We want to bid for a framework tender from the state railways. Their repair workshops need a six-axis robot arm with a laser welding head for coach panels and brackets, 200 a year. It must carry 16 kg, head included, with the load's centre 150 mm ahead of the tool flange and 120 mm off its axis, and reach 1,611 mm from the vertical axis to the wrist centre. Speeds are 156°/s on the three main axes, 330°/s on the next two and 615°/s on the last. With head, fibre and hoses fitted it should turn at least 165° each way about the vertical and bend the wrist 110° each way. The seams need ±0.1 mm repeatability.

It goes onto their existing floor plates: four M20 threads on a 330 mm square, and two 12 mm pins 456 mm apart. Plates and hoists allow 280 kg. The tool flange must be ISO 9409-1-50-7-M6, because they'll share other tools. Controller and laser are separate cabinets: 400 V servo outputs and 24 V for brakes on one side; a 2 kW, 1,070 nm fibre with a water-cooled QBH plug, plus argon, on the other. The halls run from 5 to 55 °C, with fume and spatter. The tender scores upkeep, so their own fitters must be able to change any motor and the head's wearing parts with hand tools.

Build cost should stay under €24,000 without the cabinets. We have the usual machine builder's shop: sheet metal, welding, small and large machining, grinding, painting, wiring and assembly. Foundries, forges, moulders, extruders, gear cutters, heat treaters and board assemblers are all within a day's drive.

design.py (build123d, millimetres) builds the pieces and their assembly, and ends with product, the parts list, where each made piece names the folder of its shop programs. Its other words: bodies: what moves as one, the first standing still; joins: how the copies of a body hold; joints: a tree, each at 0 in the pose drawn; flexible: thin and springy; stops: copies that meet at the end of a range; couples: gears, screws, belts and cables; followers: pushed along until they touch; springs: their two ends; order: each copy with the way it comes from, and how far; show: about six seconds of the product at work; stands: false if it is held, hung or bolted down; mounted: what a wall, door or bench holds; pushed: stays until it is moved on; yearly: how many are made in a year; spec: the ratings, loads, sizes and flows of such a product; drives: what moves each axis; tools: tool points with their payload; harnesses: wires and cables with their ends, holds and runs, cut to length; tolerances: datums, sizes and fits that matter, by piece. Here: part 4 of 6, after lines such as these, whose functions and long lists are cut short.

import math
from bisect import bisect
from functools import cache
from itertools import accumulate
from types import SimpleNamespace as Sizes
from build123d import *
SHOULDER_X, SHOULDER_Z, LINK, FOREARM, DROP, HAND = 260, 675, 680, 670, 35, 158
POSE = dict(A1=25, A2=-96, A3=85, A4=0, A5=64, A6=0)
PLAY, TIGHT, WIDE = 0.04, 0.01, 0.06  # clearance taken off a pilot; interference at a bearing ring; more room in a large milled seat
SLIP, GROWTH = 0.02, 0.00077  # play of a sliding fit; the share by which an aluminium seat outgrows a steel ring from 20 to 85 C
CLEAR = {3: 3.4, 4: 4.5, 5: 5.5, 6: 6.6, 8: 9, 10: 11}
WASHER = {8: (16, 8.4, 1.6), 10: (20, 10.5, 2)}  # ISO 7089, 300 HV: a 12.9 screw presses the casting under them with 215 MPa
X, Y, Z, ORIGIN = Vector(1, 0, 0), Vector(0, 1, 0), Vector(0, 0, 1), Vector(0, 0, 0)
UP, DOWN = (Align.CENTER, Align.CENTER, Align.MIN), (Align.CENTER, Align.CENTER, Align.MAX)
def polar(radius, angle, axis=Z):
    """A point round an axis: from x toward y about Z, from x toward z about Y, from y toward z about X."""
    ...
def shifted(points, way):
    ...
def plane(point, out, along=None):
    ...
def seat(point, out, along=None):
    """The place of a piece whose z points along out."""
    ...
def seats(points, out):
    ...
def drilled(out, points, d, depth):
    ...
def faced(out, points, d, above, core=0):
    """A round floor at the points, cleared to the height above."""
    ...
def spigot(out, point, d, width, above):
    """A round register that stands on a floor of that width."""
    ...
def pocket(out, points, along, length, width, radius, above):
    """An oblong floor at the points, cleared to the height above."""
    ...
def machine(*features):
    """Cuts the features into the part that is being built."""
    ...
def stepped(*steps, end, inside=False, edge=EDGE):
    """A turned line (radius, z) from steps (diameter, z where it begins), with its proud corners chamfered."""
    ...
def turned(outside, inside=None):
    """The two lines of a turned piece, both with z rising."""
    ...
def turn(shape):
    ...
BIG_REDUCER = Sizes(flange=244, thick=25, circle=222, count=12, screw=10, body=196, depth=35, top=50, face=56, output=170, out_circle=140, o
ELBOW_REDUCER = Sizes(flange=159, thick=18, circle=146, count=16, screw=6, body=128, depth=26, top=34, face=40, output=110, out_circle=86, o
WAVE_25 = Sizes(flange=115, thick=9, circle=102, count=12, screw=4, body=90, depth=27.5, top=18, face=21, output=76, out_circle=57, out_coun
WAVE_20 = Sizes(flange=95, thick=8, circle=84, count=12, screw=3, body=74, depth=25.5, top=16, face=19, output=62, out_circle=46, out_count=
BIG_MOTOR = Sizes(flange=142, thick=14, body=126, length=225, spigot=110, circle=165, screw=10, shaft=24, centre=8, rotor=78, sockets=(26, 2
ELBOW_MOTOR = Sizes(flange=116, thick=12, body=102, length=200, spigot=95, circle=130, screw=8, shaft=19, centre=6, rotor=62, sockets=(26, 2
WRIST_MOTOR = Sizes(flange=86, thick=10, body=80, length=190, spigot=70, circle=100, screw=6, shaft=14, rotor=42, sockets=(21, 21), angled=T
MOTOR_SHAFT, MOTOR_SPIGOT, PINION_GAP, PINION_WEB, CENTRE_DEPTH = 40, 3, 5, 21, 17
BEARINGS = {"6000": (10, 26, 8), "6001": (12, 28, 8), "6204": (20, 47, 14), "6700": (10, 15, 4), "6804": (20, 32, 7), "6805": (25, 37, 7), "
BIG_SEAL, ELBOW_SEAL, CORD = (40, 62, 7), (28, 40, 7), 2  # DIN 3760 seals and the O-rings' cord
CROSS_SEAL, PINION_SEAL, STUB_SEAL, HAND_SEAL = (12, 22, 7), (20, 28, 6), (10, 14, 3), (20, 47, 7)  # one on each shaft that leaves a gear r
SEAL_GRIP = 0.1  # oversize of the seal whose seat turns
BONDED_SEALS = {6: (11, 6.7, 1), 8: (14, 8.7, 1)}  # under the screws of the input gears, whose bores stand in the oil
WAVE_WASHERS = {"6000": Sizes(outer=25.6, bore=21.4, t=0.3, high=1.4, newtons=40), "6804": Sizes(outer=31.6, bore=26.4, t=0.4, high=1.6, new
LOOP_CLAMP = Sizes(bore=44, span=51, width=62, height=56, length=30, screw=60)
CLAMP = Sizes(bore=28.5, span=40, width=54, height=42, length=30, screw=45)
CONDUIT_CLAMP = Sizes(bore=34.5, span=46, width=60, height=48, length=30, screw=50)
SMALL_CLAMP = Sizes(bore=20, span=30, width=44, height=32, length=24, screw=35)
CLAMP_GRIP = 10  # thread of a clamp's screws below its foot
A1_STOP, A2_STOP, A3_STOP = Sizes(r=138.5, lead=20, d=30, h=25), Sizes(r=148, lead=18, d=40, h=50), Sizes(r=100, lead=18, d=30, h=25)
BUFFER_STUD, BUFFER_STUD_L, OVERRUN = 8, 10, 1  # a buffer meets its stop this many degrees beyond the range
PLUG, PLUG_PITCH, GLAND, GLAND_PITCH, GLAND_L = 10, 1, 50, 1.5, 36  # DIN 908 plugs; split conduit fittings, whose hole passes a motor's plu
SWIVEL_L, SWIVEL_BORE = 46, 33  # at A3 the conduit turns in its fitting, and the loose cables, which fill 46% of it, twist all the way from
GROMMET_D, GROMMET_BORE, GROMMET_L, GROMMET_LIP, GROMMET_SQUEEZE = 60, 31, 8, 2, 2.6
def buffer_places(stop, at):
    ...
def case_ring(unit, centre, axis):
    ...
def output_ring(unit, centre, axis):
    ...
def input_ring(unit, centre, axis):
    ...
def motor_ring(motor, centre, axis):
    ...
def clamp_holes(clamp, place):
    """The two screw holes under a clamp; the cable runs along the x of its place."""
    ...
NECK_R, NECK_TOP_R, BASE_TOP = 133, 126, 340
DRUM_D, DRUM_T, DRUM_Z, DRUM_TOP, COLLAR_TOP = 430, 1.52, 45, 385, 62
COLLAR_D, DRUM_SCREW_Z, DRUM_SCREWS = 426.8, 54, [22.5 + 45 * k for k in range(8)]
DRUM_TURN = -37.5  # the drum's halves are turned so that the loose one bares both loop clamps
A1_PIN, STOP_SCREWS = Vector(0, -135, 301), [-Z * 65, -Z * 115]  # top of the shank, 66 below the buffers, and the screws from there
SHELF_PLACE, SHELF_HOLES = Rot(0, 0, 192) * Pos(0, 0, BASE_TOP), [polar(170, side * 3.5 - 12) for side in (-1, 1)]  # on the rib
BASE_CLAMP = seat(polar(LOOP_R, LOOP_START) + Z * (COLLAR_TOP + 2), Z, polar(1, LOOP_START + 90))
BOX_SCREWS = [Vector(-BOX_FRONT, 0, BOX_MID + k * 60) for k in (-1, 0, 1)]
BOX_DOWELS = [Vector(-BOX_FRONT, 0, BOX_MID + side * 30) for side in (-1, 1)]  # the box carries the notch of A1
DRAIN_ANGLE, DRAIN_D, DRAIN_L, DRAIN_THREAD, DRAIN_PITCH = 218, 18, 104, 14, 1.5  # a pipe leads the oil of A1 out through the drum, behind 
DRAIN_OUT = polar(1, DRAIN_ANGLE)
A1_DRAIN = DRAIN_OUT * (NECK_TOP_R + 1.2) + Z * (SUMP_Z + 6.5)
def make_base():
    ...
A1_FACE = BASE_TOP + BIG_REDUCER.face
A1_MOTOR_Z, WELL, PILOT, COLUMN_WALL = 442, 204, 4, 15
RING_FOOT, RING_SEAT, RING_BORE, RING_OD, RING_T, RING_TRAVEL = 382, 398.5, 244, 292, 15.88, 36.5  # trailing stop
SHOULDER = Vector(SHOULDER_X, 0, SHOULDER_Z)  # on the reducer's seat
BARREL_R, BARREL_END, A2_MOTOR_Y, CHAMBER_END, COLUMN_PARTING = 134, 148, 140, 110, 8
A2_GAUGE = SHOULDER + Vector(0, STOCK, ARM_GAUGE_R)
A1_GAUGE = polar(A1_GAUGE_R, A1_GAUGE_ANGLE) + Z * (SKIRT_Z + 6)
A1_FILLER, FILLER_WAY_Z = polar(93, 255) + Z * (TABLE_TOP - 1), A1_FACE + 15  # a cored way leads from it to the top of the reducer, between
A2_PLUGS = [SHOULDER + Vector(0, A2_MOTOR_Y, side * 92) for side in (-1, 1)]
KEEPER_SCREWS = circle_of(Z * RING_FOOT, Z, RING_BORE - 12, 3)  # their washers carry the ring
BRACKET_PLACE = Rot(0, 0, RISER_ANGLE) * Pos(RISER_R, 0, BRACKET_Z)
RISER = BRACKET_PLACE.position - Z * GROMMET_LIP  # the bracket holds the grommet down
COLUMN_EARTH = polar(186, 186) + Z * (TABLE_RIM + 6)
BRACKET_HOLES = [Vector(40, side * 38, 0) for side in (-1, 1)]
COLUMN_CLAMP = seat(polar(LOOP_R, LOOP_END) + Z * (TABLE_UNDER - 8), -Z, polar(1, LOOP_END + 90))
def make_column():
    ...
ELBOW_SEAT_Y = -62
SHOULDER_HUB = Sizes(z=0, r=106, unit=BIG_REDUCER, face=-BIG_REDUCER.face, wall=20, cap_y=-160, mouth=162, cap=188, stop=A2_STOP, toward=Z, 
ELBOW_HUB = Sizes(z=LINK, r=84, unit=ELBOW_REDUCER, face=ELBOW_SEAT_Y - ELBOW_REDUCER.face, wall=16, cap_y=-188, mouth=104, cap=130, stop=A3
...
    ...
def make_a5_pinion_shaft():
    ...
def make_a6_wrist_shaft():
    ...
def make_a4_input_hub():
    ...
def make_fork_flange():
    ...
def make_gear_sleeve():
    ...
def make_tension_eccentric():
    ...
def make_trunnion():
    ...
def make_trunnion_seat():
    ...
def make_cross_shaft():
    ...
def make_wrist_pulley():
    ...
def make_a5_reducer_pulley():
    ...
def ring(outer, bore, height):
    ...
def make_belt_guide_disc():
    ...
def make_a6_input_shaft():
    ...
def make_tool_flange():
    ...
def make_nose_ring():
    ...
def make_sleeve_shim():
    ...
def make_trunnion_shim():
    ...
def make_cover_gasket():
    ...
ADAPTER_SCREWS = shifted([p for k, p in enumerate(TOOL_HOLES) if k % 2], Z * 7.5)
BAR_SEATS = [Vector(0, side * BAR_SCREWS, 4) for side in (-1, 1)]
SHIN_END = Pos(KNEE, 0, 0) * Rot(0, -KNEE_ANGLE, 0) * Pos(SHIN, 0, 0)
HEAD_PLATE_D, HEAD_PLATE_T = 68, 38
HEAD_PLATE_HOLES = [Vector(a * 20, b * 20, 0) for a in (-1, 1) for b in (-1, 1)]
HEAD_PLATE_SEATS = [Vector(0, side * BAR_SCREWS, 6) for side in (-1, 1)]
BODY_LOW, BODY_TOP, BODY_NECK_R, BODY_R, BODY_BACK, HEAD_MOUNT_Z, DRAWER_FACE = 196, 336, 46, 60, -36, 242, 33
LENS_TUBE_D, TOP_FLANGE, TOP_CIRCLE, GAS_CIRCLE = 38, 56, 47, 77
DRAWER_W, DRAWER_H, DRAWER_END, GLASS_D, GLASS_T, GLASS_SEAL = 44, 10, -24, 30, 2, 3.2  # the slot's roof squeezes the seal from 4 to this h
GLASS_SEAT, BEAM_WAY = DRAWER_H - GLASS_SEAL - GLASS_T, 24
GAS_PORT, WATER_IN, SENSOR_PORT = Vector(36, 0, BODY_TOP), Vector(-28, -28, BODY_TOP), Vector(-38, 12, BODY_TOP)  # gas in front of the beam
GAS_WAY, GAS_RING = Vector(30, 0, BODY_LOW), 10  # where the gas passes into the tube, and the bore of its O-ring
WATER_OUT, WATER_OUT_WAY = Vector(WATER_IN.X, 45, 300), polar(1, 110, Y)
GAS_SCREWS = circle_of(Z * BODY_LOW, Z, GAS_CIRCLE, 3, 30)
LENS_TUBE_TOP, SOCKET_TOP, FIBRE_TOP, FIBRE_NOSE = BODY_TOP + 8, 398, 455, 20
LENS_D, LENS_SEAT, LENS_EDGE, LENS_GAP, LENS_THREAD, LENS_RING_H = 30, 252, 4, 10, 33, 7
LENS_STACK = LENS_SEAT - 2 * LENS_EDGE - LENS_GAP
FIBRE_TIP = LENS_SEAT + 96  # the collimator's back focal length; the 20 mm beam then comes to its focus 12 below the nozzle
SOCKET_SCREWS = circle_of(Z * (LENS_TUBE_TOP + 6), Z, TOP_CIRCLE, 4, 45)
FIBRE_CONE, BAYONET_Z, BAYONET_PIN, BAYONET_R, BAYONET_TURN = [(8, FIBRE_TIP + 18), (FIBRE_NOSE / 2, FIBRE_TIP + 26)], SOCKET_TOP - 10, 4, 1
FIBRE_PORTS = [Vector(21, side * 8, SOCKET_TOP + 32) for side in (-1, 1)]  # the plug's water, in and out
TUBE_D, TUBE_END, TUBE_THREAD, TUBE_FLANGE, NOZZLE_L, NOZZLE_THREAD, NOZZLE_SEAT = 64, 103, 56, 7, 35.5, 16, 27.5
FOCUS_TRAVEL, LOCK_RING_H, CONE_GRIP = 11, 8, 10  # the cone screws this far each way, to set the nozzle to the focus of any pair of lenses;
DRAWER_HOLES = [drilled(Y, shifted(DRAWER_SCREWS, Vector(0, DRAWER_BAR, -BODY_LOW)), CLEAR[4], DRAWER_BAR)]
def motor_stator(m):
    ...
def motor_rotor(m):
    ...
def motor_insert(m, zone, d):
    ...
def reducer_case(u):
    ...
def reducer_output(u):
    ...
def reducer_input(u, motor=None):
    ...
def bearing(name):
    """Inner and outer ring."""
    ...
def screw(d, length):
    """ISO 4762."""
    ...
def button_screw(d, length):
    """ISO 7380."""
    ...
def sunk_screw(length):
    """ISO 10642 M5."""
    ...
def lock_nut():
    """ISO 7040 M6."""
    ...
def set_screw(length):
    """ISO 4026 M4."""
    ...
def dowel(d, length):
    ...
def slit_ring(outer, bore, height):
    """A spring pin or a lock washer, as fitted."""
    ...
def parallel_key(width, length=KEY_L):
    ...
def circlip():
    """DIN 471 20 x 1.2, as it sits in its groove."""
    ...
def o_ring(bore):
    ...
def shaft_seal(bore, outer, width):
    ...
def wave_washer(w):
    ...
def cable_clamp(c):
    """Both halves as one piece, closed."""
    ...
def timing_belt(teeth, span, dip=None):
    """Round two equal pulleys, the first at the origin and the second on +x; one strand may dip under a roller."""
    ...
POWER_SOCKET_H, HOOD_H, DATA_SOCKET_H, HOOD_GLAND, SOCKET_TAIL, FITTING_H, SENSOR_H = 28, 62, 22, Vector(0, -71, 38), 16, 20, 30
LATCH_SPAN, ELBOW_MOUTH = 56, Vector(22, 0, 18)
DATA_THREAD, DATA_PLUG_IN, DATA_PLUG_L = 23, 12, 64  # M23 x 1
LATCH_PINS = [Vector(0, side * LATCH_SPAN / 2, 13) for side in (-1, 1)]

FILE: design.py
def power_socket():
    with BuildPart() as socket:
        Box(*POWER_FRAME, 4, align=UP)
        Box(POWER_FRAME[0], POWER_CUTOUT[1] + 7, POWER_SOCKET_H, align=UP)
        Box(POWER_CUTOUT[0] - 2, POWER_CUTOUT[1] - 4, SOCKET_TAIL, align=DOWN)
        Box(POWER_CUTOUT[0], POWER_CUTOUT[1] - 4, POWER_SOCKET_H + 10, align=UP)
        for side in (X, -X):
            with BuildSketch(plane(side * POWER_FRAME[0] / 2 + Z * POWER_SOCKET_H, side)):  # spring levers that catch the hood's pins
                with GridLocations(LATCH_SPAN, 0, 2, 1):
                    SlotOverall(38, 16, rotation=90)
            extrude(amount=1.5)
        machine(drilled(X, shifted(LATCH_PINS, Vector(POWER_FRAME[0], 0, POWER_SOCKET_H)), 5.1, 2 * POWER_FRAME[0]), drilled(Z, shifted(POWER_HOLES, Z * 4), CLEAR[4], 4))
    return socket.part


def power_hood():
    with BuildPart() as hood:
        Box(POWER_FRAME[0], POWER_CUTOUT[1] + 7, HOOD_H, align=UP)
        fillet(hood.edges().filter_by(Axis.X).group_by(Axis.Z)[-1].sort_by(Axis.Y)[-1], 22)
        with Locations(seat(HOOD_GLAND, -Y)):
            Cylinder(17, 28, align=DOWN)
        with Locations(*seats(LATCH_PINS, X)):
            Cylinder(2.5, POWER_FRAME[0] + 1.2)
        Box(POWER_CUTOUT[0], POWER_CUTOUT[1] - 4, 10, align=UP, mode=Mode.SUBTRACT)
    return hood.part


def data_socket():
    with BuildPart() as socket:
        Box(36, 36, 3, align=UP)
        Cylinder(DATA_THREAD / 2, DATA_SOCKET_H, align=UP)
        Cylinder(DATA_HOLE / 2 - 0.3, SOCKET_TAIL, align=DOWN)
        machine(drilled(Z, shifted(DATA_HOLES, Z * 3), CLEAR[3], 3))
    return socket.part


def data_plug():
    """Coupling nut, shell and cable gland."""
    return turned_piece(turned(stepped((28, -DATA_PLUG_IN), (25, 10), (21, DATA_PLUG_L - 14), end=DATA_PLUG_L, edge=1), [(DATA_THREAD / 2, -DATA_PLUG_IN), (DATA_THREAD / 2, 0), (0, 0), (0, DATA_PLUG_L)]))


def hexagon_fitting(thread, reach, flats, height, bore):
    """A body with a hexagon, on a threaded stud."""
    return turned_piece(turned(stepped((thread, -reach), (1.1 * flats, 0), (0.95 * flats, 0.35 * height), end=height), [(bore / 2, -reach), (bore / 2, height)]), flats=(flats, 0, 0.35 * height))


def hose_elbow():
    """The stud and the body that swivels on it as one piece."""
    with BuildPart() as elbow:
        add(hexagon_fitting(PLUG, 7, 12, ELBOW_MOUTH.Z, 0))
        with Locations(seat(ELBOW_MOUTH, X)):
            Cylinder(6.5, ELBOW_MOUTH.X + 7, align=DOWN)
        machine(drilled(-Z, -Z * 7, 4, ELBOW_MOUTH.Z + 10), drilled(X, ELBOW_MOUTH, 4.2, ELBOW_MOUTH.X + 3))
    return elbow.part


def conduit_swivel():
    """Both halves and the turning ring as one piece, closed."""
    return turned_piece(turned(stepped((GLAND, -12), (62, 0), (54, 10), end=SWIVEL_L), stepped((42, -12), (SWIVEL_BORE, 6), (LOOP_CLAMP.bore, 14), end=SWIVEL_L, inside=True, edge=1.5)), flats=(55, 0, 10))


def conduit_fitting():
    """Both halves as one piece, closed."""
    return turned_piece(turned(stepped((GLAND, -12), (62, 0), (44, 10), end=GLAND_L), stepped((42, -12), (26, 6), (CONDUIT_CLAMP.bore, 14), end=GLAND_L, inside=True, edge=1.5)), flats=(55, 0, 10))


def stop_buffer(stop, stud=BUFFER_STUD, stud_l=BUFFER_STUD_L):
    return turned_piece(turned(stepped((stud, -stud_l), (stop.d, 0), end=stop.h, edge=1)))


def hexagon_nut():
    """ISO 4032 M6."""
    return turned_piece(turned(stepped((11.5, 0), end=5.2), [(3, 0), (3, 5.2)]), flats=(10, 0, 5.2))


def qbh_receiver():
    """Its sprung locking ring, dust seal and interlock bridge lie inside."""
    with BuildPart() as receiver:
        start, half = LENS_TUBE_TOP - 3, BAYONET_PIN / 2 + 0.05
        turn(turned(stepped((27 - PLAY, start), (TOP_FLANGE, LENS_TUBE_TOP), (34, SOCKET_SCREWS[0].Z), (38, BAYONET_Z - 8), end=SOCKET_TOP),
                    [(FIBRE_CONE[0][0] + SLIP, start), *[(r + SLIP, z) for r, z in FIBRE_CONE], (FIBRE_NOSE / 2 + SLIP, SOCKET_TOP - 1), (FIBRE_NOSE / 2 + 1, SOCKET_TOP)]))
        machine(drilled(Z, SOCKET_SCREWS, CLEAR[4], 6), pocket(Z, Z * BAYONET_Z, polar(1, BAYONET_TURN), 2 * BAYONET_R + 1, BAYONET_PIN + 0.4, 0.5, SOCKET_TOP - BAYONET_Z), faced(Z, Z * (BAYONET_Z - half), 2 * BAYONET_R + 2, 2 * half))
    return receiver.part


def qbh_plug():
    with BuildPart() as plug:
        turn(turned([(FIBRE_CONE[0][0] - 1, FIBRE_TIP), (FIBRE_CONE[0][0], FIBRE_TIP + 1), *FIBRE_CONE, (FIBRE_NOSE / 2, SOCKET_TOP + 1), *stepped((30, SOCKET_TOP + 1), (24, FIBRE_TOP - 22), end=FIBRE_TOP, edge=1.5)]))
        with Locations(seat(Z * BAYONET_Z, X)):
            Cylinder(BAYONET_PIN / 2, 2 * BAYONET_R)
        ways = shifted(FIBRE_PORTS, -Z * 20)
        with Locations((17, 0, ways[0].Z)):
            Box(20, 28, 12)
        with Locations(*FIBRE_PORTS):
            Cylinder(5.5, 15, align=DOWN)
        machine(drilled(Z, FIBRE_PORTS, 4, 22.5), drilled(X, ways, 3.8, 15), spigot(Z, Z * (ways[0].Z - 4), 16, 4, 22))  # water jacket round the mode stripper
    return plug.part


def screw_plug(d=PLUG, reach=8, collar=14, height=3, key=5):
    """DIN 908."""
    return turned_piece(turned(stepped((d, -reach), (collar, 0), end=height)), socket=(key, -2, height))


# ---------------------------------------------------------------- the links' places in the pose
COLUMN_AT = Rot(0, 0, 180)
BASE_AT = COLUMN_AT * Rot(0, 0, -POSE["A1"])
LINK_AT = COLUMN_AT * Pos(SHOULDER) * Rot(0, POSE["A2"] + 90, 0)
ARM_AT = LINK_AT * Pos(0, 0, LINK) * Rot(0, POSE["A3"] - 90, 0) * Pos(-ELBOW)
HOUSING_AT = ARM_AT * seat(X * NOSE, X)
FORK_AT = ARM_AT * Pos(FOREARM, 0, 0) * Rot(POSE["A4"], 0, 0)
HAND_AT = FORK_AT * Rot(0, POSE["A5"], 0)
FLANGE_AT = HAND_AT * Pos(HAND, 0, 0) * Rot(POSE["A6"], 0, 0)
HEAD_AT = FLANGE_AT * SHIN_END * Pos(HEAD_PLATE_T - BODY_BACK, 0, -HEAD_MOUNT_Z)
PLATE_AT, BRACKET_AT = BASE_AT * PLATE_PLACE, COLUMN_AT * BRACKET_PLACE
BOARD_AT = PLATE_AT * Pos(BOARD_MID - Z * STANDOFF) * Rot(0, 180, 0)
RING_AT, DRUM_AT, DRAIN_AT = COLUMN_AT * Pos(0, 0, RING_FOOT), BASE_AT * Rot(0, 0, DRUM_TURN), BASE_AT * seat(A1_DRAIN, DRAIN_OUT)
DOG_AT = RING_AT * DOG_PLACE
MOTOR_PLATE_AT = ARM_AT * seat(X * TAIL, -X)
MAIN_MOTORS = [COLUMN_AT * seat(Z * A1_MOTOR_Z, -Z, -X), COLUMN_AT * seat(SHOULDER + Y * A2_MOTOR_Y, -Y, -X)]
ELBOW_MOTOR_AT = ARM_AT * seat(ELBOW + Y * A3_MOTOR_Y, -Y, Z)
WRIST_MOTORS = [ARM_AT * seat((MOTOR_FACE, 0, k * MOTOR_STEP), X) for k in (-1, 1, 0)]  # A4, A5, A6
MAIN_REDUCERS = [BASE_AT * Pos(0, 0, BASE_TOP), COLUMN_AT * seat(SHOULDER, -Y)]
MAIN_CARRIERS = [COLUMN_AT * Pos(0, 0, BASE_TOP), LINK_AT * seat(ORIGIN, -Y)]
ELBOW_REDUCER_AT, ELBOW_CARRIER_AT = ARM_AT * seat(ELBOW_SEAT, -Y), LINK_AT * seat((0, ELBOW_SEAT_Y, LINK), -Y)
CAPS = [LINK_AT * seat((0, h.cap_y, h.z), -Y) for h in HUBS]
ALONG_ARM, ALONG_FORK, ALONG_HAND, TOOL_AT = [at * seat(ORIGIN, X) for at in (ARM_AT, FORK_AT, HAND_AT, FLANGE_AT)]
WAVE_CASES = [HOUSING_AT * Pos(0, 0, A4_SEAT), FORK_AT * seat(Y * (A5_FACE + WAVE_25.face), -Y)]
WAVE_OUTPUTS = [ALONG_FORK * Pos(0, 0, A4_FACE - WAVE_25.face), HAND_AT * seat(Y * (A5_FACE + WAVE_25.face), -Y)]
A6_REDUCER_AT, FORK_FLANGE_AT, A4_HUB_AT = ALONG_HAND * Pos(0, 0, A6_SEAT), ALONG_FORK * Pos(0, 0, A4_FACE), WAVE_CASES[0] * Pos(0, 0, -WAVE_25.end)
CROSS_SHAFTS = [FORK_AT * seat(X * A5_APEX, Y), FORK_AT * seat(X * A6_APEX, -Y), FORK_AT * seat(ORIGIN, -Y)]  # A5, A6, and A6 on the A5 axis
ECCENTRICS = [at * Pos(belt_dip(-apex).roller + Z * FORK_SIDE) for at, apex in zip(CROSS_SHAFTS, (A5_APEX, A6_APEX))]
TRUNNION_AT, A5_PULLEY_AT = HAND_AT * seat(ORIGIN, -Y), FORK_AT * seat(ORIGIN, Y)
A5_PINION_AT, A6_STUB_AT = ALONG_FORK * Pos(0, 0, A5_APEX), ALONG_FORK * Pos(0, 0, A6_APEX)
A6_INPUT_AT = ALONG_HAND * Rot(0, 0, 6 * GEAR_PHASE - POSE["A5"])  # tilting A5 rolls this gear round its mate; its pin faces the trunnion's seat
GEARS = [at * Rot(180, 0, 0) for at in (*CROSS_SHAFTS, A6_STUB_AT * Rot(0, 0, GEAR_PHASE), A6_INPUT_AT * Rot(0, 0, GEAR_PHASE))]
COVERS = [FORK_AT * seat(out * COVER_Y, out) for out in (Y, -Y)]
HEAD_PLATE_AT = FLANGE_AT * SHIN_END * seat(ORIGIN, X)
POWER_AT, DATA_AT, DRAWER_AT = PLATE_AT * Pos(POWER_SOCKET + Z * PLATE_T), BASE_AT * DATA_SOCKET, HEAD_AT * Pos(0, 0, BODY_LOW)
TOOL_FLANGE_AT, TRUNNION_SEAT_AT = TOOL_AT * Pos(0, 0, -FLANGE_T), FORK_AT * seat(-Y * CHEEK_SEAT, -Y)
WRIST_ROTORS = [at * Rot(0, 0, half * 180 / ARM_TEETH) for at, half in zip(WRIST_MOTORS, (1, 1, 0))]  # the belted ones stand half a tooth on
MOTOR_PULLEYS = [at * Pos(0, 0, A5_TRACK - RIM - MOTOR_FACE) for at in WRIST_ROTORS[:2]]
LOOP_CLAMPS = [BASE_AT * BASE_CLAMP, COLUMN_AT * COLUMN_CLAMP, ARM_AT * ELBOW_CLAMP]
CONDUIT_CLAMPS = [BRACKET_AT * RISER_CLAMP]
GUIDE_AT = ARM_AT * GUIDE_PLACE
CLAMPS = [BRACKET_AT * TABLE_CLAMP, LINK_AT * LINK_CLAMP]


def on(at, points, out=Z):
    return [at * place for place in seats(points, out)]


def motor_screws(motor, at):
    return on(at, motor_ring(motor, -Z * motor.thick, Z), -Z)


def over_washers(places, d):
    return [at * Pos(0, 0, WASHER[d][2]) for at in places]


def hub_washers(hub):
    return on(LINK_AT, output_ring(hub.unit, (0, hub.face - hub.wall, hub.z), Y), -Y)


def clamp_screws(clamp, places):
    return [p for at in places for p in on(at, shifted(clamp_holes(clamp, Location()), Z * (clamp.screw - CLAMP_GRIP)))]


def key_place(at, slot):
    return at * seat(slot.points[0], slot.out, slot.along)


def set_screw_place(at, hole, shaft):
    return at * seat((0, shaft / 2 + 4, hole.points[0].Z), Y)


COLUMN_WASHERS = on(COLUMN_AT, output_ring(BIG_REDUCER, Z * (A1_FACE + 30), Z))
GAUGES = [at * seat(p, out) for at, p, out in ((COLUMN_AT, A1_GAUGE, Z), (COLUMN_AT, A2_GAUGE, Y), (ARM_AT, A3_GAUGE, Y), (HOUSING_AT, A4_GAUGE, -X), (FORK_AT, A5_GAUGE, Y), (A6_REDUCER_AT, A6_GAUGE, Y))]
EARTH_LUGS = [at * seat(p + out * 0.8, out) for at, p, out in ((BASE_AT, EARTH_POINT, -X), (LINK_AT, LINK_EARTH, -Y), (COLUMN_AT, COLUMN_EARTH, Z), (ARM_AT, ARM_EARTH, Z), (PLATE_AT, PLATE_EARTH, -Z))]  # the upper faces of the ring terminals
BEARING_PLACES = {
    "6000": [at * Pos(0, 0, z) for at in CROSS_SHAFTS for z in (GEAR_BACK, SLEEVE_END - BEARINGS["6000"][2])],
    "6001": [at * Pos(0, 0, ROLLER_Z) for at in ECCENTRICS],
    "6204": [ALONG_HAND * Pos(0, 0, A6_BEARING_X)],
    "6700": [A5_PINION_AT * Pos(0, 0, PINION_END)],
    "6804": [FORK_FLANGE_AT * Pos(0, 0, z) for z in (REAR_BEARING, FRONT_BEARING)],
    "6805": [ALONG_ARM * Pos(0, 0, A5_TRACK)],
    "6807": [ALONG_ARM * Pos(0, 0, A4_TRACK)],
    "6810": [TRUNNION_AT * Pos(0, 0, TRUNNION_BEARING)],
    "6900": [A6_STUB_AT * Pos(0, 0, GEAR_BACK)],
}
PLACES = {
    # base
    "Base": [BASE_AT],
    "Cable drum": [DRUM_AT],
    "Drum cover": [DRUM_AT],
    "Seam screw": on(DRUM_AT, shifted(SEAM_HOLES, X * DRUM_T), X),
    "Seam nut": on(DRUM_AT, shifted(SEAM_HOLES, -X * DRUM_T), -X),
    "Drum screw": [DRUM_AT * seat(polar(DRUM_D / 2, a) + Z * DRUM_SCREW_Z, polar(1, a)) for a in DRUM_SCREWS],
    "Connector box": [BASE_AT],
    "Box screw": on(BASE_AT, shifted(BOX_SCREWS, -X * BOX_FLOOR), -X),
    "Box dowel": on(BASE_AT, shifted(BOX_DOWELS, X * 9), -X),
    "Cable grommet": on(BASE_AT, [BOX_WINDOW - X * BOX_FLOOR], -X) + on(COLUMN_AT, [RISER]),
    "Earth washer": EARTH_LUGS,
    "Earth lock washer": [at * Pos(0, 0, 1) for at in EARTH_LUGS],
    "Earth screw": [at * Pos(0, 0, 2.2) for at in EARTH_LUGS],
    "Connector plate": [PLATE_AT],
    "Plate gasket": [PLATE_AT * Pos(0, 0, -0.9 * GASKET_T)],
    "Connector plate screw": on(PLATE_AT, shifted(PLATE_HOLES, Z * PLATE_T)),
    "Resolver board": [BOARD_AT],
    "Standoff": on(BOARD_AT, BOARD_HOLES, -Z),
    "Board screw": on(BOARD_AT, shifted(BOARD_HOLES, Z * BOARD_T)),
    "Standoff screw": on(PLATE_AT, shifted(BOARD_HOLES, BOARD_MID + Z * PLATE_T)),
    "Motor socket": [POWER_AT],
    "Motor socket screw": on(POWER_AT, shifted(POWER_HOLES, Z * 4)),
    "Motor plug": [POWER_AT * Pos(0, 0, POWER_SOCKET_H)],
    "Data socket": [DATA_AT],
    "Data socket screw": on(DATA_AT, shifted(DATA_HOLES, Z * 3)),
    "Data plug": [DATA_AT * Pos(0, 0, DATA_SOCKET_H)],
    # A1 and A2
    "Main reducer case": MAIN_REDUCERS,
    "Main reducer output": MAIN_CARRIERS,
    "Main reducer input": [at * Pos(0, 0, PINION_GAP) for at in MAIN_MOTORS],
    "Main case ring": [at * Pos(0, 0, 0.375 * CORD) for at in MAIN_REDUCERS],
    "Main output ring": [at * Pos(0, 0, BIG_REDUCER.face - 0.375 * CORD) for at in MAIN_CARRIERS],
    "Main case screw": [p for at in MAIN_REDUCERS for p in on(at, case_ring(BIG_REDUCER, Z * BIG_REDUCER.thick, Z))],
    "Column": [COLUMN_AT],
    "Column screw": over_washers(COLUMN_WASHERS, 10),
    "Carrier washer": COLUMN_WASHERS + hub_washers(SHOULDER_HUB),
    "Trailing stop ring": [RING_AT],
    "Keeper washer": on(COLUMN_AT, KEEPER_SCREWS, -Z),
    "Keeper screw": on(COLUMN_AT, shifted(KEEPER_SCREWS, -Z * 1.6), -Z),
    "Dog dowel": on(DOG_AT, [DOG_DOWEL - Z * 16]),
    "Dog screw": on(DOG_AT, shifted(DOG_SCREWS, -Z * DOG_H), -Z),
    "Main motor stator": MAIN_MOTORS,
    "Main motor rotor": MAIN_MOTORS,
    "Main motor brake": MAIN_MOTORS,
    "Main motor resolver": MAIN_MOTORS,
    "Main pinion seal": [at * Pos(0, 0, MOTOR_SHAFT + PINION_WEB) for at in MAIN_MOTORS],
    "Main pinion screw": [at * Pos(0, 0, MOTOR_SHAFT + PINION_WEB + BONDED_SEALS[8][2]) for at in MAIN_MOTORS],
    "Main motor screw": [p for at in MAIN_MOTORS for p in motor_screws(BIG_MOTOR, at)],
    "Main shaft seal": [at * Pos(0, 0, 8) for at in MAIN_MOTORS],
    "Cable bracket": [BRACKET_AT],
    "Cable bracket screw, thread lock": on(BRACKET_AT, shifted(BRACKET_HOLES, Z * BRACKET_T)),
    "Link arm": [LINK_AT],
    "Link screw": over_washers(hub_washers(SHOULDER_HUB), 10),
    "Shoulder cap": CAPS[:1],
    "Elbow cap": CAPS[1:],
    "Shoulder cap ring": [CAPS[0] * Pos(0, 0, -CAP_GROOVE)],
    "Elbow cap ring": [CAPS[1] * Pos(0, 0, -CAP_GROOVE)],
    "Cap screw": [p for at, hub in zip(CAPS, HUBS) for p in on(at, cap_ring(hub, Z * CAP_T, Z))],
    "Conduit fitting": [CAPS[0] * Pos(0, 0, CAP_BOSS)],
    "Conduit swivel": [CAPS[1] * Pos(0, 0, CAP_BOSS)],
    # A3
    "Elbow reducer case": [ELBOW_REDUCER_AT],
    "Elbow reducer output": [ELBOW_CARRIER_AT],
    "Elbow reducer input": [ELBOW_MOTOR_AT * Pos(0, 0, PINION_GAP)],
    "Elbow case ring": [ELBOW_REDUCER_AT * Pos(0, 0, 0.375 * CORD)],
    "Elbow output ring": [ELBOW_CARRIER_AT * Pos(0, 0, ELBOW_REDUCER.face - 0.375 * CORD)],
    "Elbow case screw": on(ELBOW_REDUCER_AT, case_ring(ELBOW_REDUCER, Z * ELBOW_REDUCER.thick, Z)),
    "Elbow screw": over_washers(hub_washers(ELBOW_HUB), 8),
    "Elbow washer": hub_washers(ELBOW_HUB),
    "Arm housing": [ARM_AT],
    "Elbow shaft seal": on(ARM_AT, [ELBOW + Y * (A3_FLOOR_Y + ELBOW_SEAL[2])], -Y),
    "Elbow motor stator": [ELBOW_MOTOR_AT],
    "Elbow motor rotor": [ELBOW_MOTOR_AT],
    "Elbow motor brake": [ELBOW_MOTOR_AT],
    "Elbow motor resolver": [ELBOW_MOTOR_AT],
    "Elbow pinion seal": [ELBOW_MOTOR_AT * Pos(0, 0, MOTOR_SHAFT + PINION_WEB)],
    "Elbow pinion screw": [ELBOW_MOTOR_AT * Pos(0, 0, MOTOR_SHAFT + PINION_WEB + BONDED_SEALS[6][2])],
    "Elbow motor screw": motor_screws(ELBOW_MOTOR, ELBOW_MOTOR_AT),
    # wrist drives in the arm
    "Motor plate": [MOTOR_PLATE_AT],
    "Motor plate screw": on(ARM_AT, shifted(PLATE_SCREWS, -X * MOTOR_PLATE[2]), -X),
    "Motor plate dowel": on(ARM_AT, shifted(PLATE_DOWELS, X * 10), -X),
    "Wrist motor stator": WRIST_MOTORS,
    "Wrist motor rotor": WRIST_ROTORS,
    "Wrist motor brake": WRIST_MOTORS,
    "Wrist motor resolver": WRIST_MOTORS,
    "Wrist motor screw": [p for at in WRIST_MOTORS for p in motor_screws(WRIST_MOTOR, at)],
    "Wrist motor nut": [MOTOR_PLATE_AT * seat(p + Z * NUT_SINK, -Z, Y) for p in SLIDE_SCREWS],
    "A4 motor pulley": MOTOR_PULLEYS[:1],
    "A5 motor pulley": MOTOR_PULLEYS[1:],
    "A4 shaft pulley": [ALONG_ARM * Pos(0, 0, A4_TRACK)],
    "A5 shaft pulley": [ALONG_ARM * Pos(0, 0, A5_TRACK)],
    "A6 coupling": [ALONG_ARM * Pos(0, 0, A5_TRACK)],
    "Arm belt": [ARM_AT * seat(X * (track + TOOTH_FACE / 2), X, way) for track, way in ((A4_TRACK, -Z), (A5_TRACK, Z))],
    "A4 drive shaft": [ALONG_ARM * Pos(0, 0, A4_TUBE.start)],
    "A5 drive shaft": [ALONG_ARM * Pos(0, 0, A5_TUBE.start)],
    "A6 drive shaft": [ALONG_ARM * Pos(0, 0, A6_ROD.start)],
    "Tube key": [key_place(ALONG_ARM * Pos(0, 0, s.start), drive_key_seat(s)) for s in (A4_TUBE, A5_TUBE)],
    "Rod key": [key_place(ALONG_ARM * Pos(0, 0, A6_ROD.start), drive_key_seat(A6_ROD))],
    "Set screw": [set_screw_place(MOTOR_PULLEYS[0], A4_MOTOR_PULLEY.holes[0], WRIST_MOTOR.shaft), set_screw_place(MOTOR_PULLEYS[1], A5_MOTOR_PULLEY.holes[0], WRIST_MOTOR.shaft),
                  set_screw_place(ALONG_ARM * Pos(0, 0, A5_TRACK), COUPLING.holes[0], WRIST_MOTOR.shaft), set_screw_place(ALONG_ARM * Pos(0, 0, A4_TRACK), A4_SHAFT_PULLEY.holes[0], A4_TUBE.end - SLIP),
                  set_screw_place(ALONG_ARM * Pos(0, 0, A5_TRACK), A5_SHAFT_PULLEY.holes[0], A5_TUBE.end - SLIP)],
    # wrist
    "Wrist housing": [HOUSING_AT],
    "Wrist housing screw": on(HOUSING_AT, HOUSING_SCREWS),
    "Wrist reducer case": WAVE_CASES,
    "Wrist reducer output": WAVE_OUTPUTS,
    "Wrist reducer input": WAVE_CASES,
    "Wrist reducer screw": on(WAVE_CASES[0], case_ring(WAVE_25, Z * WAVE_25.thick, Z)) + on(WAVE_CASES[1], case_ring(WAVE_25, ORIGIN, Z), -Z),
    "A4 input hub": [A4_HUB_AT],
    "Input screw": on(A4_HUB_AT, input_ring(WAVE_25, -Z * HUB_FLANGE, Z), -Z) + on(A6_INPUT_AT, input_ring(WAVE_20, Z * (A6_INPUT - HUB_FLANGE), Z), -Z),
    "Fork flange": [FORK_FLANGE_AT],
    "Output screw": on(FORK_FLANGE_AT, FORK_FLANGE_SCREWS) + on(TOOL_FLANGE_AT, FLANGE_SCREWS),
    "A5 pinion shaft": [A5_PINION_AT],
    "A5 pinion": [A5_PINION_AT],
    "Pinion key": [key_place(A5_PINION_AT, HOLLOW_KEY_SEAT)],
    "A5 shaft seal": [FORK_FLANGE_AT * Pos(0, 0, PINION_SEAL_Z)],
    "A5 wave washer": [FORK_FLANGE_AT * Pos(0, 0, REAR_SPRING)],
    "Circlip": [A5_PINION_AT * Pos(0, 0, CLIP_GROOVE[1] - 1.2)],
    "A6 wrist shaft": [A6_STUB_AT],
    "A6 shaft seal": [A5_PINION_AT * Pos(0, 0, STUB_SEAL_Z)],
    "Mitre gear": GEARS[:3],
    "Mitre pinion": GEARS[3:],
    "Gear pin": [at * seat((-GEAR_HUB / 2 + 1, 0, -GEAR_PIN), X) for at in GEARS],
    "Fork": [FORK_AT],
    "Fork screw": on(FORK_AT, FORK_SCREWS, X),
    "Gear sleeve": CROSS_SHAFTS[:2],

    "Sleeve screw": [p for at in CROSS_SHAFTS[:2] for p in on(at, SLEEVE_HOLES[0].points)],
    "Sleeve shim": [at * Pos(0, 0, FORK_SIDE) for at in CROSS_SHAFTS[:2]],
    "Cross shaft": CROSS_SHAFTS,
    "Cross shaft seal": [at * seat(Z * CROSS_SEAL_Z, -Z) for at in CROSS_SHAFTS],
    "Cross wave washer": [at * seat(Z * CROSS_COLLAR[1], -Z) for at in CROSS_SHAFTS],
    "Pulley key": [key_place(at, CROSS_KEY_SEAT) for at in CROSS_SHAFTS],
    "Wrist pulley": CROSS_SHAFTS,
    "Belt guide disc": [at * Pos(0, 0, WRIST_PULLEY_END) for at in CROSS_SHAFTS],
    "Pulley screw, thread lock": [at * Pos(0, 0, WRIST_PULLEY_END + WASHER_T) for at in CROSS_SHAFTS],
    "A5 reducer pulley": [A5_PULLEY_AT],
    "A5 pulley screw": on(A5_PULLEY_AT, A5_PULLEY_SCREWS),
    "A5 belt": [CROSS_SHAFTS[0] * Pos(0, 0, WRIST_TRACK + TOOTH_FACE / 2)],
    "A6 belt": [CROSS_SHAFTS[1] * Pos(0, 0, WRIST_TRACK + TOOTH_FACE / 2)],
    "Tension eccentric": ECCENTRICS,
    "Eccentric washer": [at * Pos(THROW, 0, ECCENTRIC_L) for at in ECCENTRICS],
    "Eccentric screw": [at * Pos(THROW, 0, ECCENTRIC_L + 1.6) for at in ECCENTRICS],
    "Cover gasket": [at * Pos(0, 0, -0.9 * GASKET_T) for at in COVERS],
    "Belt cover": COVERS,
    "Cover screw": [p for at in COVERS for p in on(at, shifted(COVER_SCREWS, Z * COVER_GRIP))],
    "Tilting housing": [HAND_AT],
    "Tilting housing screw": on(HAND_AT, output_ring(WAVE_25, Y * (A5_FACE - HAND_WALL), Y), -Y),
    "Trunnion": [TRUNNION_AT],
    "Trunnion screw": on(TRUNNION_AT, TRUNNION_SCREWS),
    "Trunnion shim": [TRUNNION_AT * Pos(0, 0, HAND_SIDE)],
    "Trunnion seat": [TRUNNION_SEAT_AT],
    "Trunnion seat screw": on(TRUNNION_SEAT_AT, BEARING_RING_HOLES[0].points),
    "A6 input seal": on(ALONG_HAND, [Z * (HAND_SEAL_X + HAND_SEAL[2])], -Z),
    "A6 input shaft": [A6_INPUT_AT],
    "A6 reducer case": [A6_REDUCER_AT],
    "A6 reducer output": [A6_REDUCER_AT],
    "A6 reducer input": [A6_INPUT_AT * Pos(0, 0, A6_SEAT)],
    "Nose ring": [A6_REDUCER_AT],
    "A6 reducer screw": on(A6_REDUCER_AT, A6_CASE_SCREWS),
    "Tool flange": [TOOL_FLANGE_AT],
    "Bearing 6000 inner": BEARING_PLACES["6000"],
    "Bearing 6000 outer": BEARING_PLACES["6000"],
    "Bearing 6001 inner": BEARING_PLACES["6001"],
    "Bearing 6001 outer": BEARING_PLACES["6001"],
    "Bearing 6204 inner": BEARING_PLACES["6204"],
    "Bearing 6204 outer": BEARING_PLACES["6204"],
    "Bearing 6700 inner": BEARING_PLACES["6700"],
    "Bearing 6700 outer": BEARING_PLACES["6700"],
    "Bearing 6804 inner": BEARING_PLACES["6804"],
    "Bearing 6804 outer": BEARING_PLACES["6804"],
    "Bearing 6805 inner": BEARING_PLACES["6805"],
    "Bearing 6805 outer": BEARING_PLACES["6805"],
    "Bearing 6807 inner": BEARING_PLACES["6807"],
    "Bearing 6807 outer": BEARING_PLACES["6807"],
    "Bearing 6810 inner": BEARING_PLACES["6810"],
    "Bearing 6810 outer": BEARING_PLACES["6810"],
    "Bearing 6900 inner": BEARING_PLACES["6900"],
    "Bearing 6900 outer": BEARING_PLACES["6900"],
    # stops, plugs, gauges and clamps
    "Stop pin": on(BASE_AT, [A1_PIN]),
    "Stop pin screw": on(BASE_AT, shifted(STOP_PIN_SCREWS, A1_PIN), -Y),
    "Stop dog": [DOG_AT],
    "Stop buffer": buffer_places(A1_STOP, DOG_AT * DOG_BUFFERS) + buffer_places(A3_STOP, LINK_AT * horn_place(ELBOW_HUB)),
    "A2 buffer": buffer_places(A2_STOP, LINK_AT * horn_place(SHOULDER_HUB)),
    "A5 buffer": [FORK_AT * on.location for on in A5_BUFFERS.values()],
    "Drain pipe": [DRAIN_AT],
    "Oil plug": on(DRAIN_AT, [Z * DRAIN_L]) + on(COLUMN_AT, [A1_FILLER]) + on(COLUMN_AT, A2_PLUGS, Y) + on(ARM_AT, [A3_PLUG]) + on(FORK_AT, [FORK_PLUG]) + on(HAND_AT, [HAND_PLUG]) + on(ARM_AT, [A3_DRAIN], -Z),
    "Belt port plug": on(ARM_AT, BELT_PORTS, -Y),
    "Gauge cartridge": GAUGES,
    "Gauge spring": [at * Pos(0, 0, CARTRIDGE_FLOOR) for at in GAUGES],
    "Gauge pin": GAUGES,
    "Gauge cap": [at * Pos(0, 0, CARTRIDGE_H - GAUGE_CAP_H) for at in GAUGES],
    "Notch post": on(BASE_AT, [NOTCH_POST_FOOT]),
    "Loop shelf": [BASE_AT * SHELF_PLACE],
    "Shelf screw": on(BASE_AT * SHELF_PLACE, shifted(SHELF_DRILLING.points, -Z * 0.2)),
    "Loop clamp": LOOP_CLAMPS,
    "Loop clamp screw": clamp_screws(LOOP_CLAMP, LOOP_CLAMPS),
    "Conduit clamp": CONDUIT_CLAMPS,
    "Conduit clamp screw": clamp_screws(CONDUIT_CLAMP, CONDUIT_CLAMPS),
    "Cable clamp": CLAMPS,
    "Cable clamp screw": clamp_screws(CLAMP, CLAMPS),
    "Small clamp": [ARM_AT * TAIL_CLAMP],
    "Small clamp screw": clamp_screws(SMALL_CLAMP, [ARM_AT * TAIL_CLAMP]),
    "Clamp nut": [p for clamp, at in ((CONDUIT_CLAMP, CONDUIT_CLAMPS[0]), (CLAMP, CLAMPS[0])) for p in on(at, clamp_holes(clamp, Pos(0, 0, -BRACKET_T)), -Z)],
    "Guide sleeve": [GUIDE_AT],
    "Guide screw": on(GUIDE_AT, GUIDE_SCREWS, Y),
    # tool
    "Tool adapter": [TOOL_AT],
    "Tool dowel": on(TOOL_AT, [TOOL_HOLES[0] - Z * 7]),
    "Adapter screw": on(TOOL_AT, ADAPTER_SCREWS),
    "Head bracket": [FLANGE_AT],
    "Bracket root screw": on(TOOL_AT, BAR_SEATS, -Z),
    "Head plate": [HEAD_PLATE_AT],
    "Bracket tip screw": on(HEAD_PLATE_AT, HEAD_PLATE_SEATS),
    "Head screw": on(HEAD_PLATE_AT, HEAD_PLATE_HOLES, -Z),
    "Head body": [HEAD_AT],
    "Lens tube": [HEAD_AT],
    "Collimating lens": on(HEAD_AT, [Z * LENS_SEAT], -Z),
    "Lens spacer": on(HEAD_AT, [Z * (LENS_STACK + LENS_EDGE)]),
    "Focusing lens": on(HEAD_AT, [Z * LENS_STACK]),
    "Lens ring": on(HEAD_AT, [Z * (LENS_STACK - LENS_RING_H)]),
    "Fibre socket": [HEAD_AT],
    "Socket screw": on(HEAD_AT, SOCKET_SCREWS),
    "Fibre plug": [HEAD_AT],
    "Glass drawer": [DRAWER_AT],
    "Cover glass": [DRAWER_AT * Pos(0, 0, GLASS_SEAT)],
    "Glass seal ring": [DRAWER_AT * Pos(0, 0, GLASS_SEAT + GLASS_T)],
    "Drawer screw": on(DRAWER_AT, DRAWER_HOLES[0].points, Y),
    "Gas tube": [HEAD_AT],
    "Gas ring": on(HEAD_AT, [GAS_WAY - Z * 0.375 * CORD]),
    "Gas tube screw": on(HEAD_AT, shifted(GAS_SCREWS, -Z * TUBE_FLANGE), -Z),
    "Nozzle lock ring": on(HEAD_AT, [Z * (TUBE_END - LOCK_RING_H)]),
    "Nozzle cone": [HEAD_AT],
    "Nozzle": [HEAD_AT],
    "Hose fitting": on(HEAD_AT, [WATER_IN, GAS_PORT]),
    "Hose elbow": [HEAD_AT * seat(WATER_OUT, Y, WATER_OUT_WAY)],
    "Head temperature sensor": on(HEAD_AT, [SENSOR_PORT]),
}


def placed(name, piece):
    return [place * piece for place in PLACES[name]]


if __name__ == "__main__":
    assembly = Compound(children=[
        *placed("Base", make_base()),  # Base
        *placed("Cable drum", make_cable_drum()),  # Cable drum
        *placed("Drum cover", make_drum_cover()),  # Drum cover
        *placed("Seam screw", button_screw(6, 12)),  # Seam screw
        *placed("Seam nut", lock_nut()),  # Seam nut
        *placed("Drum screw", button_screw(6, 12)),  # Drum screw
        *placed("Connector box", make_connector_box()),  # Connector box
        *placed("Box screw", screw(8, 20)),  # Box screw
        *placed("Box dowel", dowel(6, 16)),  # Box dowel
        *placed("Cable grommet", turned_piece(turned(stepped((GROMMET_D + GROMMET_SQUEEZE, -GROMMET_L), (GROMMET_D + 6, 0), end=GROMMET_LIP), stepped((GROMMET_BORE, -GROMMET_L), end=GROMMET_LIP, inside=True, edge=3)))),  # Cable grommet
        *placed("Earth washer", ring(10, 5.3, 1)),  # Earth washer
        *placed("Earth lock washer", slit_ring(9.2, 5.6, 1.2)),  # Earth lock washer
        *placed("Earth screw", screw(5, 10)),  # Earth screw
        *placed("Connector plate", make_connector_plate()),  # Connector plate
        *placed("Plate gasket", make_plate_gasket()),  # Plate gasket
        *placed("Connector plate screw", screw(5, 16)),  # Connector plate screw
        *placed("Resolver board", make_resolver_board()),  # Resolver board
        *placed("Standoff", turned_piece(turned(stepped((6.3, 0), end=STANDOFF, edge=0.3), [(1.5, 0), (1.5, STANDOFF)]), flats=(5.5, 0, STANDOFF))),  # Standoff
        *placed("Board screw", screw(3, 6)),  # Board screw
        *placed("Standoff screw", screw(3, 10)),  # Standoff screw
        *placed("Motor socket", power_socket()),  # Motor socket
        *placed("Motor socket screw", screw(4, 8)),  # Motor socket screw
        *placed("Motor plug", power_hood()),  # Motor plug
        *placed("Data socket", data_socket()),  # Data socket
        *placed("Data socket screw", screw(3, 8)),  # Data socket screw
        *placed("Data plug", data_plug()),  # Data plug
        *placed("Main reducer case", reducer_case(BIG_REDUCER)),  # Main reducer case
        *placed("Main reducer output", reducer_output(BIG_REDUCER)),  # Main reducer output
        *placed("Main reducer input", reducer_input(BIG_REDUCER, BIG_MOTOR)),  # Main reducer input
        *placed("Main case ring", o_ring(BIG_REDUCER.rings[0])),  # Main case ring
        *placed("Main output ring", o_ring(BIG_REDUCER.rings[1])),  # Main output ring
        *placed("Main case screw", screw(10, 45)),  # Main case screw
        *placed("Column", make_column()),  # Column
        *placed("Column screw", screw(10, 45)),  # Column screw
        *placed("Carrier washer", ring(*WASHER[10])),  # Carrier washer
        *placed("Trailing stop ring", make_trailing_stop_ring()),  # Trailing stop ring
        *placed("Keeper washer", ring(18, 6.4, 1.6)),  # Keeper washer
        *placed("Keeper screw", button_screw(6, 12)),  # Keeper screw
        *placed("Dog dowel", dowel(10, 30)),  # Dog dowel
        *placed("Dog screw", screw(10, 45)),  # Dog screw
        *placed("Main motor stator", motor_stator(BIG_MOTOR)),  # Main motor stator
        *placed("Main motor rotor", motor_rotor(BIG_MOTOR)),  # Main motor rotor
        *placed("Main motor brake", motor_insert(BIG_MOTOR, 1, BIG_MOTOR.body - 16)),  # Main motor brake
        *placed("Main motor resolver", motor_insert(BIG_MOTOR, 2, 52)),  # Main motor resolver
        *placed("Main pinion seal", ring(*BONDED_SEALS[8])),  # Main pinion seal
        *placed("Main pinion screw", screw(8, 35)),  # Main pinion screw
        *placed("Main motor screw", screw(10, 35)),  # Main motor screw
        *placed("Main shaft seal", shaft_seal(*BIG_SEAL)),  # Main shaft seal
        *placed("Cable bracket", make_cable_bracket()),  # Cable bracket
        *placed("Cable bracket screw, thread lock", screw(6, 16)),  # Cable bracket screw, thread lock
        *placed("Link arm", make_link_arm()),  # Link arm
        *placed("Link screw", screw(10, 35)),  # Link screw
        *placed("Shoulder cap", make_shoulder_cap()),  # Shoulder cap
        *placed("Elbow cap", make_elbow_cap()),  # Elbow cap
        *placed("Shoulder cap ring", o_ring(SHOULDER_HUB.mouth - 2 * CORD)),  # Shoulder cap ring
        *placed("Elbow cap ring", o_ring(ELBOW_HUB.mouth - 2 * CORD)),  # Elbow cap ring
        *placed("Cap screw", screw(5, 16)),  # Cap screw
        *placed("Conduit fitting", conduit_fitting()),  # Conduit fitting
        *placed("Conduit swivel", conduit_swivel()),  # Conduit swivel
        *placed("Elbow reducer case", reducer_case(ELBOW_REDUCER)),  # Elbow reducer case
        *placed("Elbow reducer output", reducer_output(ELBOW_REDUCER)),  # Elbow reducer output
        *placed("Elbow reducer input", reducer_input(ELBOW_REDUCER, ELBOW_MOTOR)),  # Elbow reducer input
        *placed("Elbow case ring", o_ring(ELBOW_REDUCER.rings[0])),  # Elbow case ring
        *placed("Elbow output ring", o_ring(ELBOW_REDUCER.rings[1])),  # Elbow output ring
        *placed("Elbow case screw", screw(6, 30)),  # Elbow case screw
        *placed("Elbow screw", screw(8, 30)),  # Elbow screw
        *placed("Elbow washer", ring(*WASHER[8])),  # Elbow washer
        *placed("Arm housing", make_arm_housing()),  # Arm housing
        *placed("Elbow shaft seal", shaft_seal(*ELBOW_SEAL)),  # Elbow shaft seal
        *placed("Elbow motor stator", motor_stator(ELBOW_MOTOR)),  # Elbow motor stator
        *placed("Elbow motor rotor", motor_rotor(ELBOW_MOTOR)),  # Elbow motor rotor
        *placed("Elbow motor brake", motor_insert(ELBOW_MOTOR, 1, ELBOW_MOTOR.body - 16)),  # Elbow motor brake
        *placed("Elbow motor resolver", motor_insert(ELBOW_MOTOR, 2, 52)),  # Elbow motor resolver
        *placed("Elbow pinion seal", ring(*BONDED_SEALS[6])),  # Elbow pinion seal
        *placed("Elbow pinion screw", screw(6, 35)),  # Elbow pinion screw
        *placed("Elbow motor screw", screw(8, 25)),  # Elbow motor screw
        *placed("Motor plate", make_motor_plate()),  # Motor plate
        *placed("Motor plate screw", screw(8, 25)),  # Motor plate screw
        *placed("Motor plate dowel", dowel(6, 20)),  # Motor plate dowel
        *placed("Wrist motor stator", motor_stator(WRIST_MOTOR)),  # Wrist motor stator
        *placed("Wrist motor rotor", motor_rotor(WRIST_MOTOR)),  # Wrist motor rotor
        *placed("Wrist motor brake", motor_insert(WRIST_MOTOR, 1, WRIST_MOTOR.body - 16)),  # Wrist motor brake
        *placed("Wrist motor resolver", motor_insert(WRIST_MOTOR, 2, 52)),  # Wrist motor resolver
        *placed("Wrist motor screw", screw(6, 20)),  # Wrist motor screw
        *placed("Wrist motor nut", hexagon_nut()),  # Wrist motor nut
        *placed("A4 motor pulley", make_a4_motor_pulley()),  # A4 motor pulley
        *placed("A5 motor pulley", make_a5_motor_pulley()),  # A5 motor pulley
        *placed("A4 shaft pulley", make_a4_shaft_pulley()),  # A4 shaft pulley
        *placed("A5 shaft pulley", make_a5_shaft_pulley()),  # A5 shaft pulley
        *placed("A6 coupling", make_a6_coupling()),  # A6 coupling
        *placed("Arm belt", timing_belt(ARM_TEETH, MOTOR_STEP)),  # Arm belt
        *placed("A4 drive shaft", make_a4_drive_shaft()),  # A4 drive shaft
        *placed("A5 drive shaft", make_a5_drive_shaft()),  # A5 drive shaft
        *placed("A6 drive shaft", make_a6_drive_shaft()),  # A6 drive shaft
        *placed("Tube key", parallel_key(4)),  # Tube key
        *placed("Rod key", parallel_key(5)),  # Rod key
        *placed("Set screw", set_screw(4)),  # Set screw
        *placed("Wrist housing", make_wrist_housing()),  # Wrist housing
        *placed("Wrist housing screw", screw(6, 70)),  # Wrist housing screw
        *placed("Wrist reducer case", reducer_case(WAVE_25)),  # Wrist reducer case
        *placed("Wrist reducer output", reducer_output(WAVE_25)),  # Wrist reducer output
        *placed("Wrist reducer input", reducer_input(WAVE_25)),  # Wrist reducer input
        *placed("Wrist reducer screw", screw(4, 16)),  # Wrist reducer screw
        *placed("A4 input hub", make_a4_input_hub()),  # A4 input hub
        *placed("Input screw", screw(3, 10)),  # Input screw
        *placed("Fork flange", make_fork_flange()),  # Fork flange
        *placed("Output screw", screw(4, 16)),  # Output screw
        *placed("A5 pinion shaft", make_a5_pinion_shaft()),  # A5 pinion shaft
        *placed("A5 pinion", hollow_pinion()),  # A5 pinion
        *placed("Pinion key", parallel_key(3, HOLLOW_KEY_L)),  # Pinion key
        *placed("A5 shaft seal", shaft_seal(*PINION_SEAL)),  # A5 shaft seal
        *placed("A5 wave washer", wave_washer(WAVE_WASHERS["6804"])),  # A5 wave washer
        *placed("Circlip", circlip()),  # Circlip
        *placed("A6 wrist shaft", make_a6_wrist_shaft()),  # A6 wrist shaft
        *placed("A6 shaft seal", shaft_seal(STUB_SEAL[0], STUB_SEAL[1] + SEAL_GRIP, STUB_SEAL[2])),  # A6 shaft seal
        *placed("Mitre gear", mitre_gear(1)),  # Mitre gear
        *placed("Mitre pinion", mitre_gear(-1)),  # Mitre pinion
        *placed("Gear pin", slit_ring(CROSS_PIN, CROSS_PIN - 1.2, GEAR_HUB - 2)),  # Gear pin
        *placed("Fork", make_fork()),  # Fork
        *placed("Fork screw", screw(6, 25)),  # Fork screw
        *placed("Gear sleeve", make_gear_sleeve()),  # Gear sleeve
        *placed("Sleeve screw", screw(4, 12)),  # Sleeve screw
        *placed("Sleeve shim", make_sleeve_shim()),  # Sleeve shim
        *placed("Cross shaft", make_cross_shaft()),  # Cross shaft
        *placed("Cross shaft seal", shaft_seal(*CROSS_SEAL)),  # Cross shaft seal
        *placed("Cross wave washer", wave_washer(WAVE_WASHERS["6000"])),  # Cross wave washer
        *placed("Pulley key", parallel_key(3)),  # Pulley key
        *placed("Wrist pulley", make_wrist_pulley()),  # Wrist pulley
        *placed("Belt guide disc", make_belt_guide_disc()),  # Belt guide disc
        *placed("Pulley screw, thread lock", button_screw(4, 10)),  # Pulley screw, thread lock
        *placed("A5 reducer pulley", make_a5_reducer_pulley()),  # A5 reducer pulley
        *placed("A5 pulley screw", screw(3, 8)),  # A5 pulley screw
        *placed("A5 belt", timing_belt(WRIST_TEETH, -A5_APEX, belt_dip(-A5_APEX))),  # A5 belt
        *placed("A6 belt", timing_belt(WRIST_TEETH, -A6_APEX, belt_dip(-A6_APEX))),  # A6 belt
        *placed("Tension eccentric", make_tension_eccentric()),  # Tension eccentric
        *placed("Eccentric washer", ring(12, 6.4, 1.6)),  # Eccentric washer
        *placed("Eccentric screw", button_screw(6, 40)),  # Eccentric screw
        *placed("Cover gasket", make_cover_gasket()),  # Cover gasket
        *placed("Belt cover", make_belt_cover()),  # Belt cover
        *placed("Cover screw", screw(4, 16)),  # Cover screw
        *placed("Tilting housing", make_tilting_housing()),  # Tilting housing
        *placed("Tilting housing screw", screw(4, 10)),  # Tilting housing screw
        *placed("Trunnion", make_trunnion()),  # Trunnion
        *placed("Trunnion screw", screw(4, 12)),  # Trunnion screw
        *placed("Trunnion shim", make_trunnion_shim()),  # Trunnion shim
        *placed("Trunnion seat", make_trunnion_seat()),  # Trunnion seat
        *placed("Trunnion seat screw", screw(4, 20)),  # Trunnion seat screw
        *placed("A6 input seal", shaft_seal(*HAND_SEAL)),  # A6 input seal
        *placed("A6 input shaft", make_a6_input_shaft()),  # A6 input shaft
        *placed("A6 reducer case", reducer_case(WAVE_20)),  # A6 reducer case
        *placed("A6 reducer output", reducer_output(WAVE_20)),  # A6 reducer output
        *placed("A6 reducer input", reducer_input(WAVE_20)),  # A6 reducer input
        *placed("Nose ring", make_nose_ring()),  # Nose ring
        *placed("A6 reducer screw", screw(3, 25)),  # A6 reducer screw
        *placed("Tool flange", make_tool_flange()),  # Tool flange
        *placed("Bearing 6000 inner", bearing("6000")[0]),  # Bearing 6000 inner
        *placed("Bearing 6000 outer", bearing("6000")[1]),  # Bearing 6000 outer
        *placed("Bearing 6001 inner", bearing("6001")[0]),  # Bearing 6001 inner
        *placed("Bearing 6001 outer", bearing("6001")[1]),  # Bearing 6001 outer
        *placed("Bearing 6204 inner", bearing("6204")[0]),  # Bearing 6204 inner
        *placed("Bearing 6204 outer", bearing("6204")[1]),  # Bearing 6204 outer
        *placed("Bearing 6700 inner", bearing("6700")[0]),  # Bearing 6700 inner
        *placed("Bearing 6700 outer", bearing("6700")[1]),  # Bearing 6700 outer
        *placed("Bearing 6804 inner", bearing("6804")[0]),  # Bearing 6804 inner
        *placed("Bearing 6804 outer", bearing("6804")[1]),  # Bearing 6804 outer
        *placed("Bearing 6805 inner", bearing("6805")[0]),  # Bearing 6805 inner
        *placed("Bearing 6805 outer", bearing("6805")[1]),  # Bearing 6805 outer
        *placed("Bearing 6807 inner", bearing("6807")[0]),  # Bearing 6807 inner
        *placed("Bearing 6807 outer", bearing("6807")[1]),  # Bearing 6807 outer
        *placed("Bearing 6810 inner", bearing("6810")[0]),  # Bearing 6810 inner
        *placed("Bearing 6810 outer", bearing("6810")[1]),  # Bearing 6810 outer
        *placed("Bearing 6900 inner", bearing("6900")[0]),  # Bearing 6900 inner
        *placed("Bearing 6900 outer", bearing("6900")[1]),  # Bearing 6900 outer
        *placed("Stop pin", make_stop_pin()),  # Stop pin
        *placed("Stop pin screw", screw(6, 30)),  # Stop pin screw
        *placed("Stop dog", make_stop_dog()),  # Stop dog
        *placed("Stop buffer", stop_buffer(A3_STOP)),  # Stop buffer
        *placed("A2 buffer", stop_buffer(A2_STOP)),  # A2 buffer
        *placed("A5 buffer", stop_buffer(A5_STOP, A5_STOP.stud, A5_STOP.stud_l)),  # A5 buffer
        *placed("Drain pipe", make_drain_pipe()),  # Drain pipe
        *placed("Oil plug", screw_plug()),  # Oil plug
        *placed("Belt port plug", screw_plug(PORT, 14, 25, 4, 10)),  # Belt port plug
        *placed("Gauge cartridge", make_gauge_cartridge()),  # Gauge cartridge
        *placed("Gauge spring", make_gauge_spring()),  # Gauge spring
        *placed("Gauge pin", make_gauge_pin()),  # Gauge pin
        *placed("Gauge cap", make_gauge_cap()),  # Gauge cap
        *placed("Notch post", make_notch_post()),  # Notch post
        *placed("Loop shelf", make_loop_shelf()),  # Loop shelf
        *placed("Shelf screw", sunk_screw(16)),  # Shelf screw
        *placed("Loop clamp", cable_clamp(LOOP_CLAMP)),  # Loop clamp
        *placed("Loop clamp screw", screw(6, LOOP_CLAMP.screw)),  # Loop clamp screw
        *placed("Conduit clamp", cable_clamp(CONDUIT_CLAMP)),  # Conduit clamp
        *placed("Conduit clamp screw", screw(6, CONDUIT_CLAMP.screw)),  # Conduit clamp screw
        *placed("Cable clamp", cable_clamp(CLAMP)),  # Cable clamp
        *placed("Cable clamp screw", screw(6, CLAMP.screw)),  # Cable clamp screw
        *placed("Small clamp", cable_clamp(SMALL_CLAMP)),  # Small clamp
        *placed("Small clamp screw", screw(6, SMALL_CLAMP.screw)),  # Small clamp screw
        *placed("Clamp nut", hexagon_nut()),  # Clamp nut
        *placed("Guide sleeve", make_guide_sleeve()),  # Guide sleeve
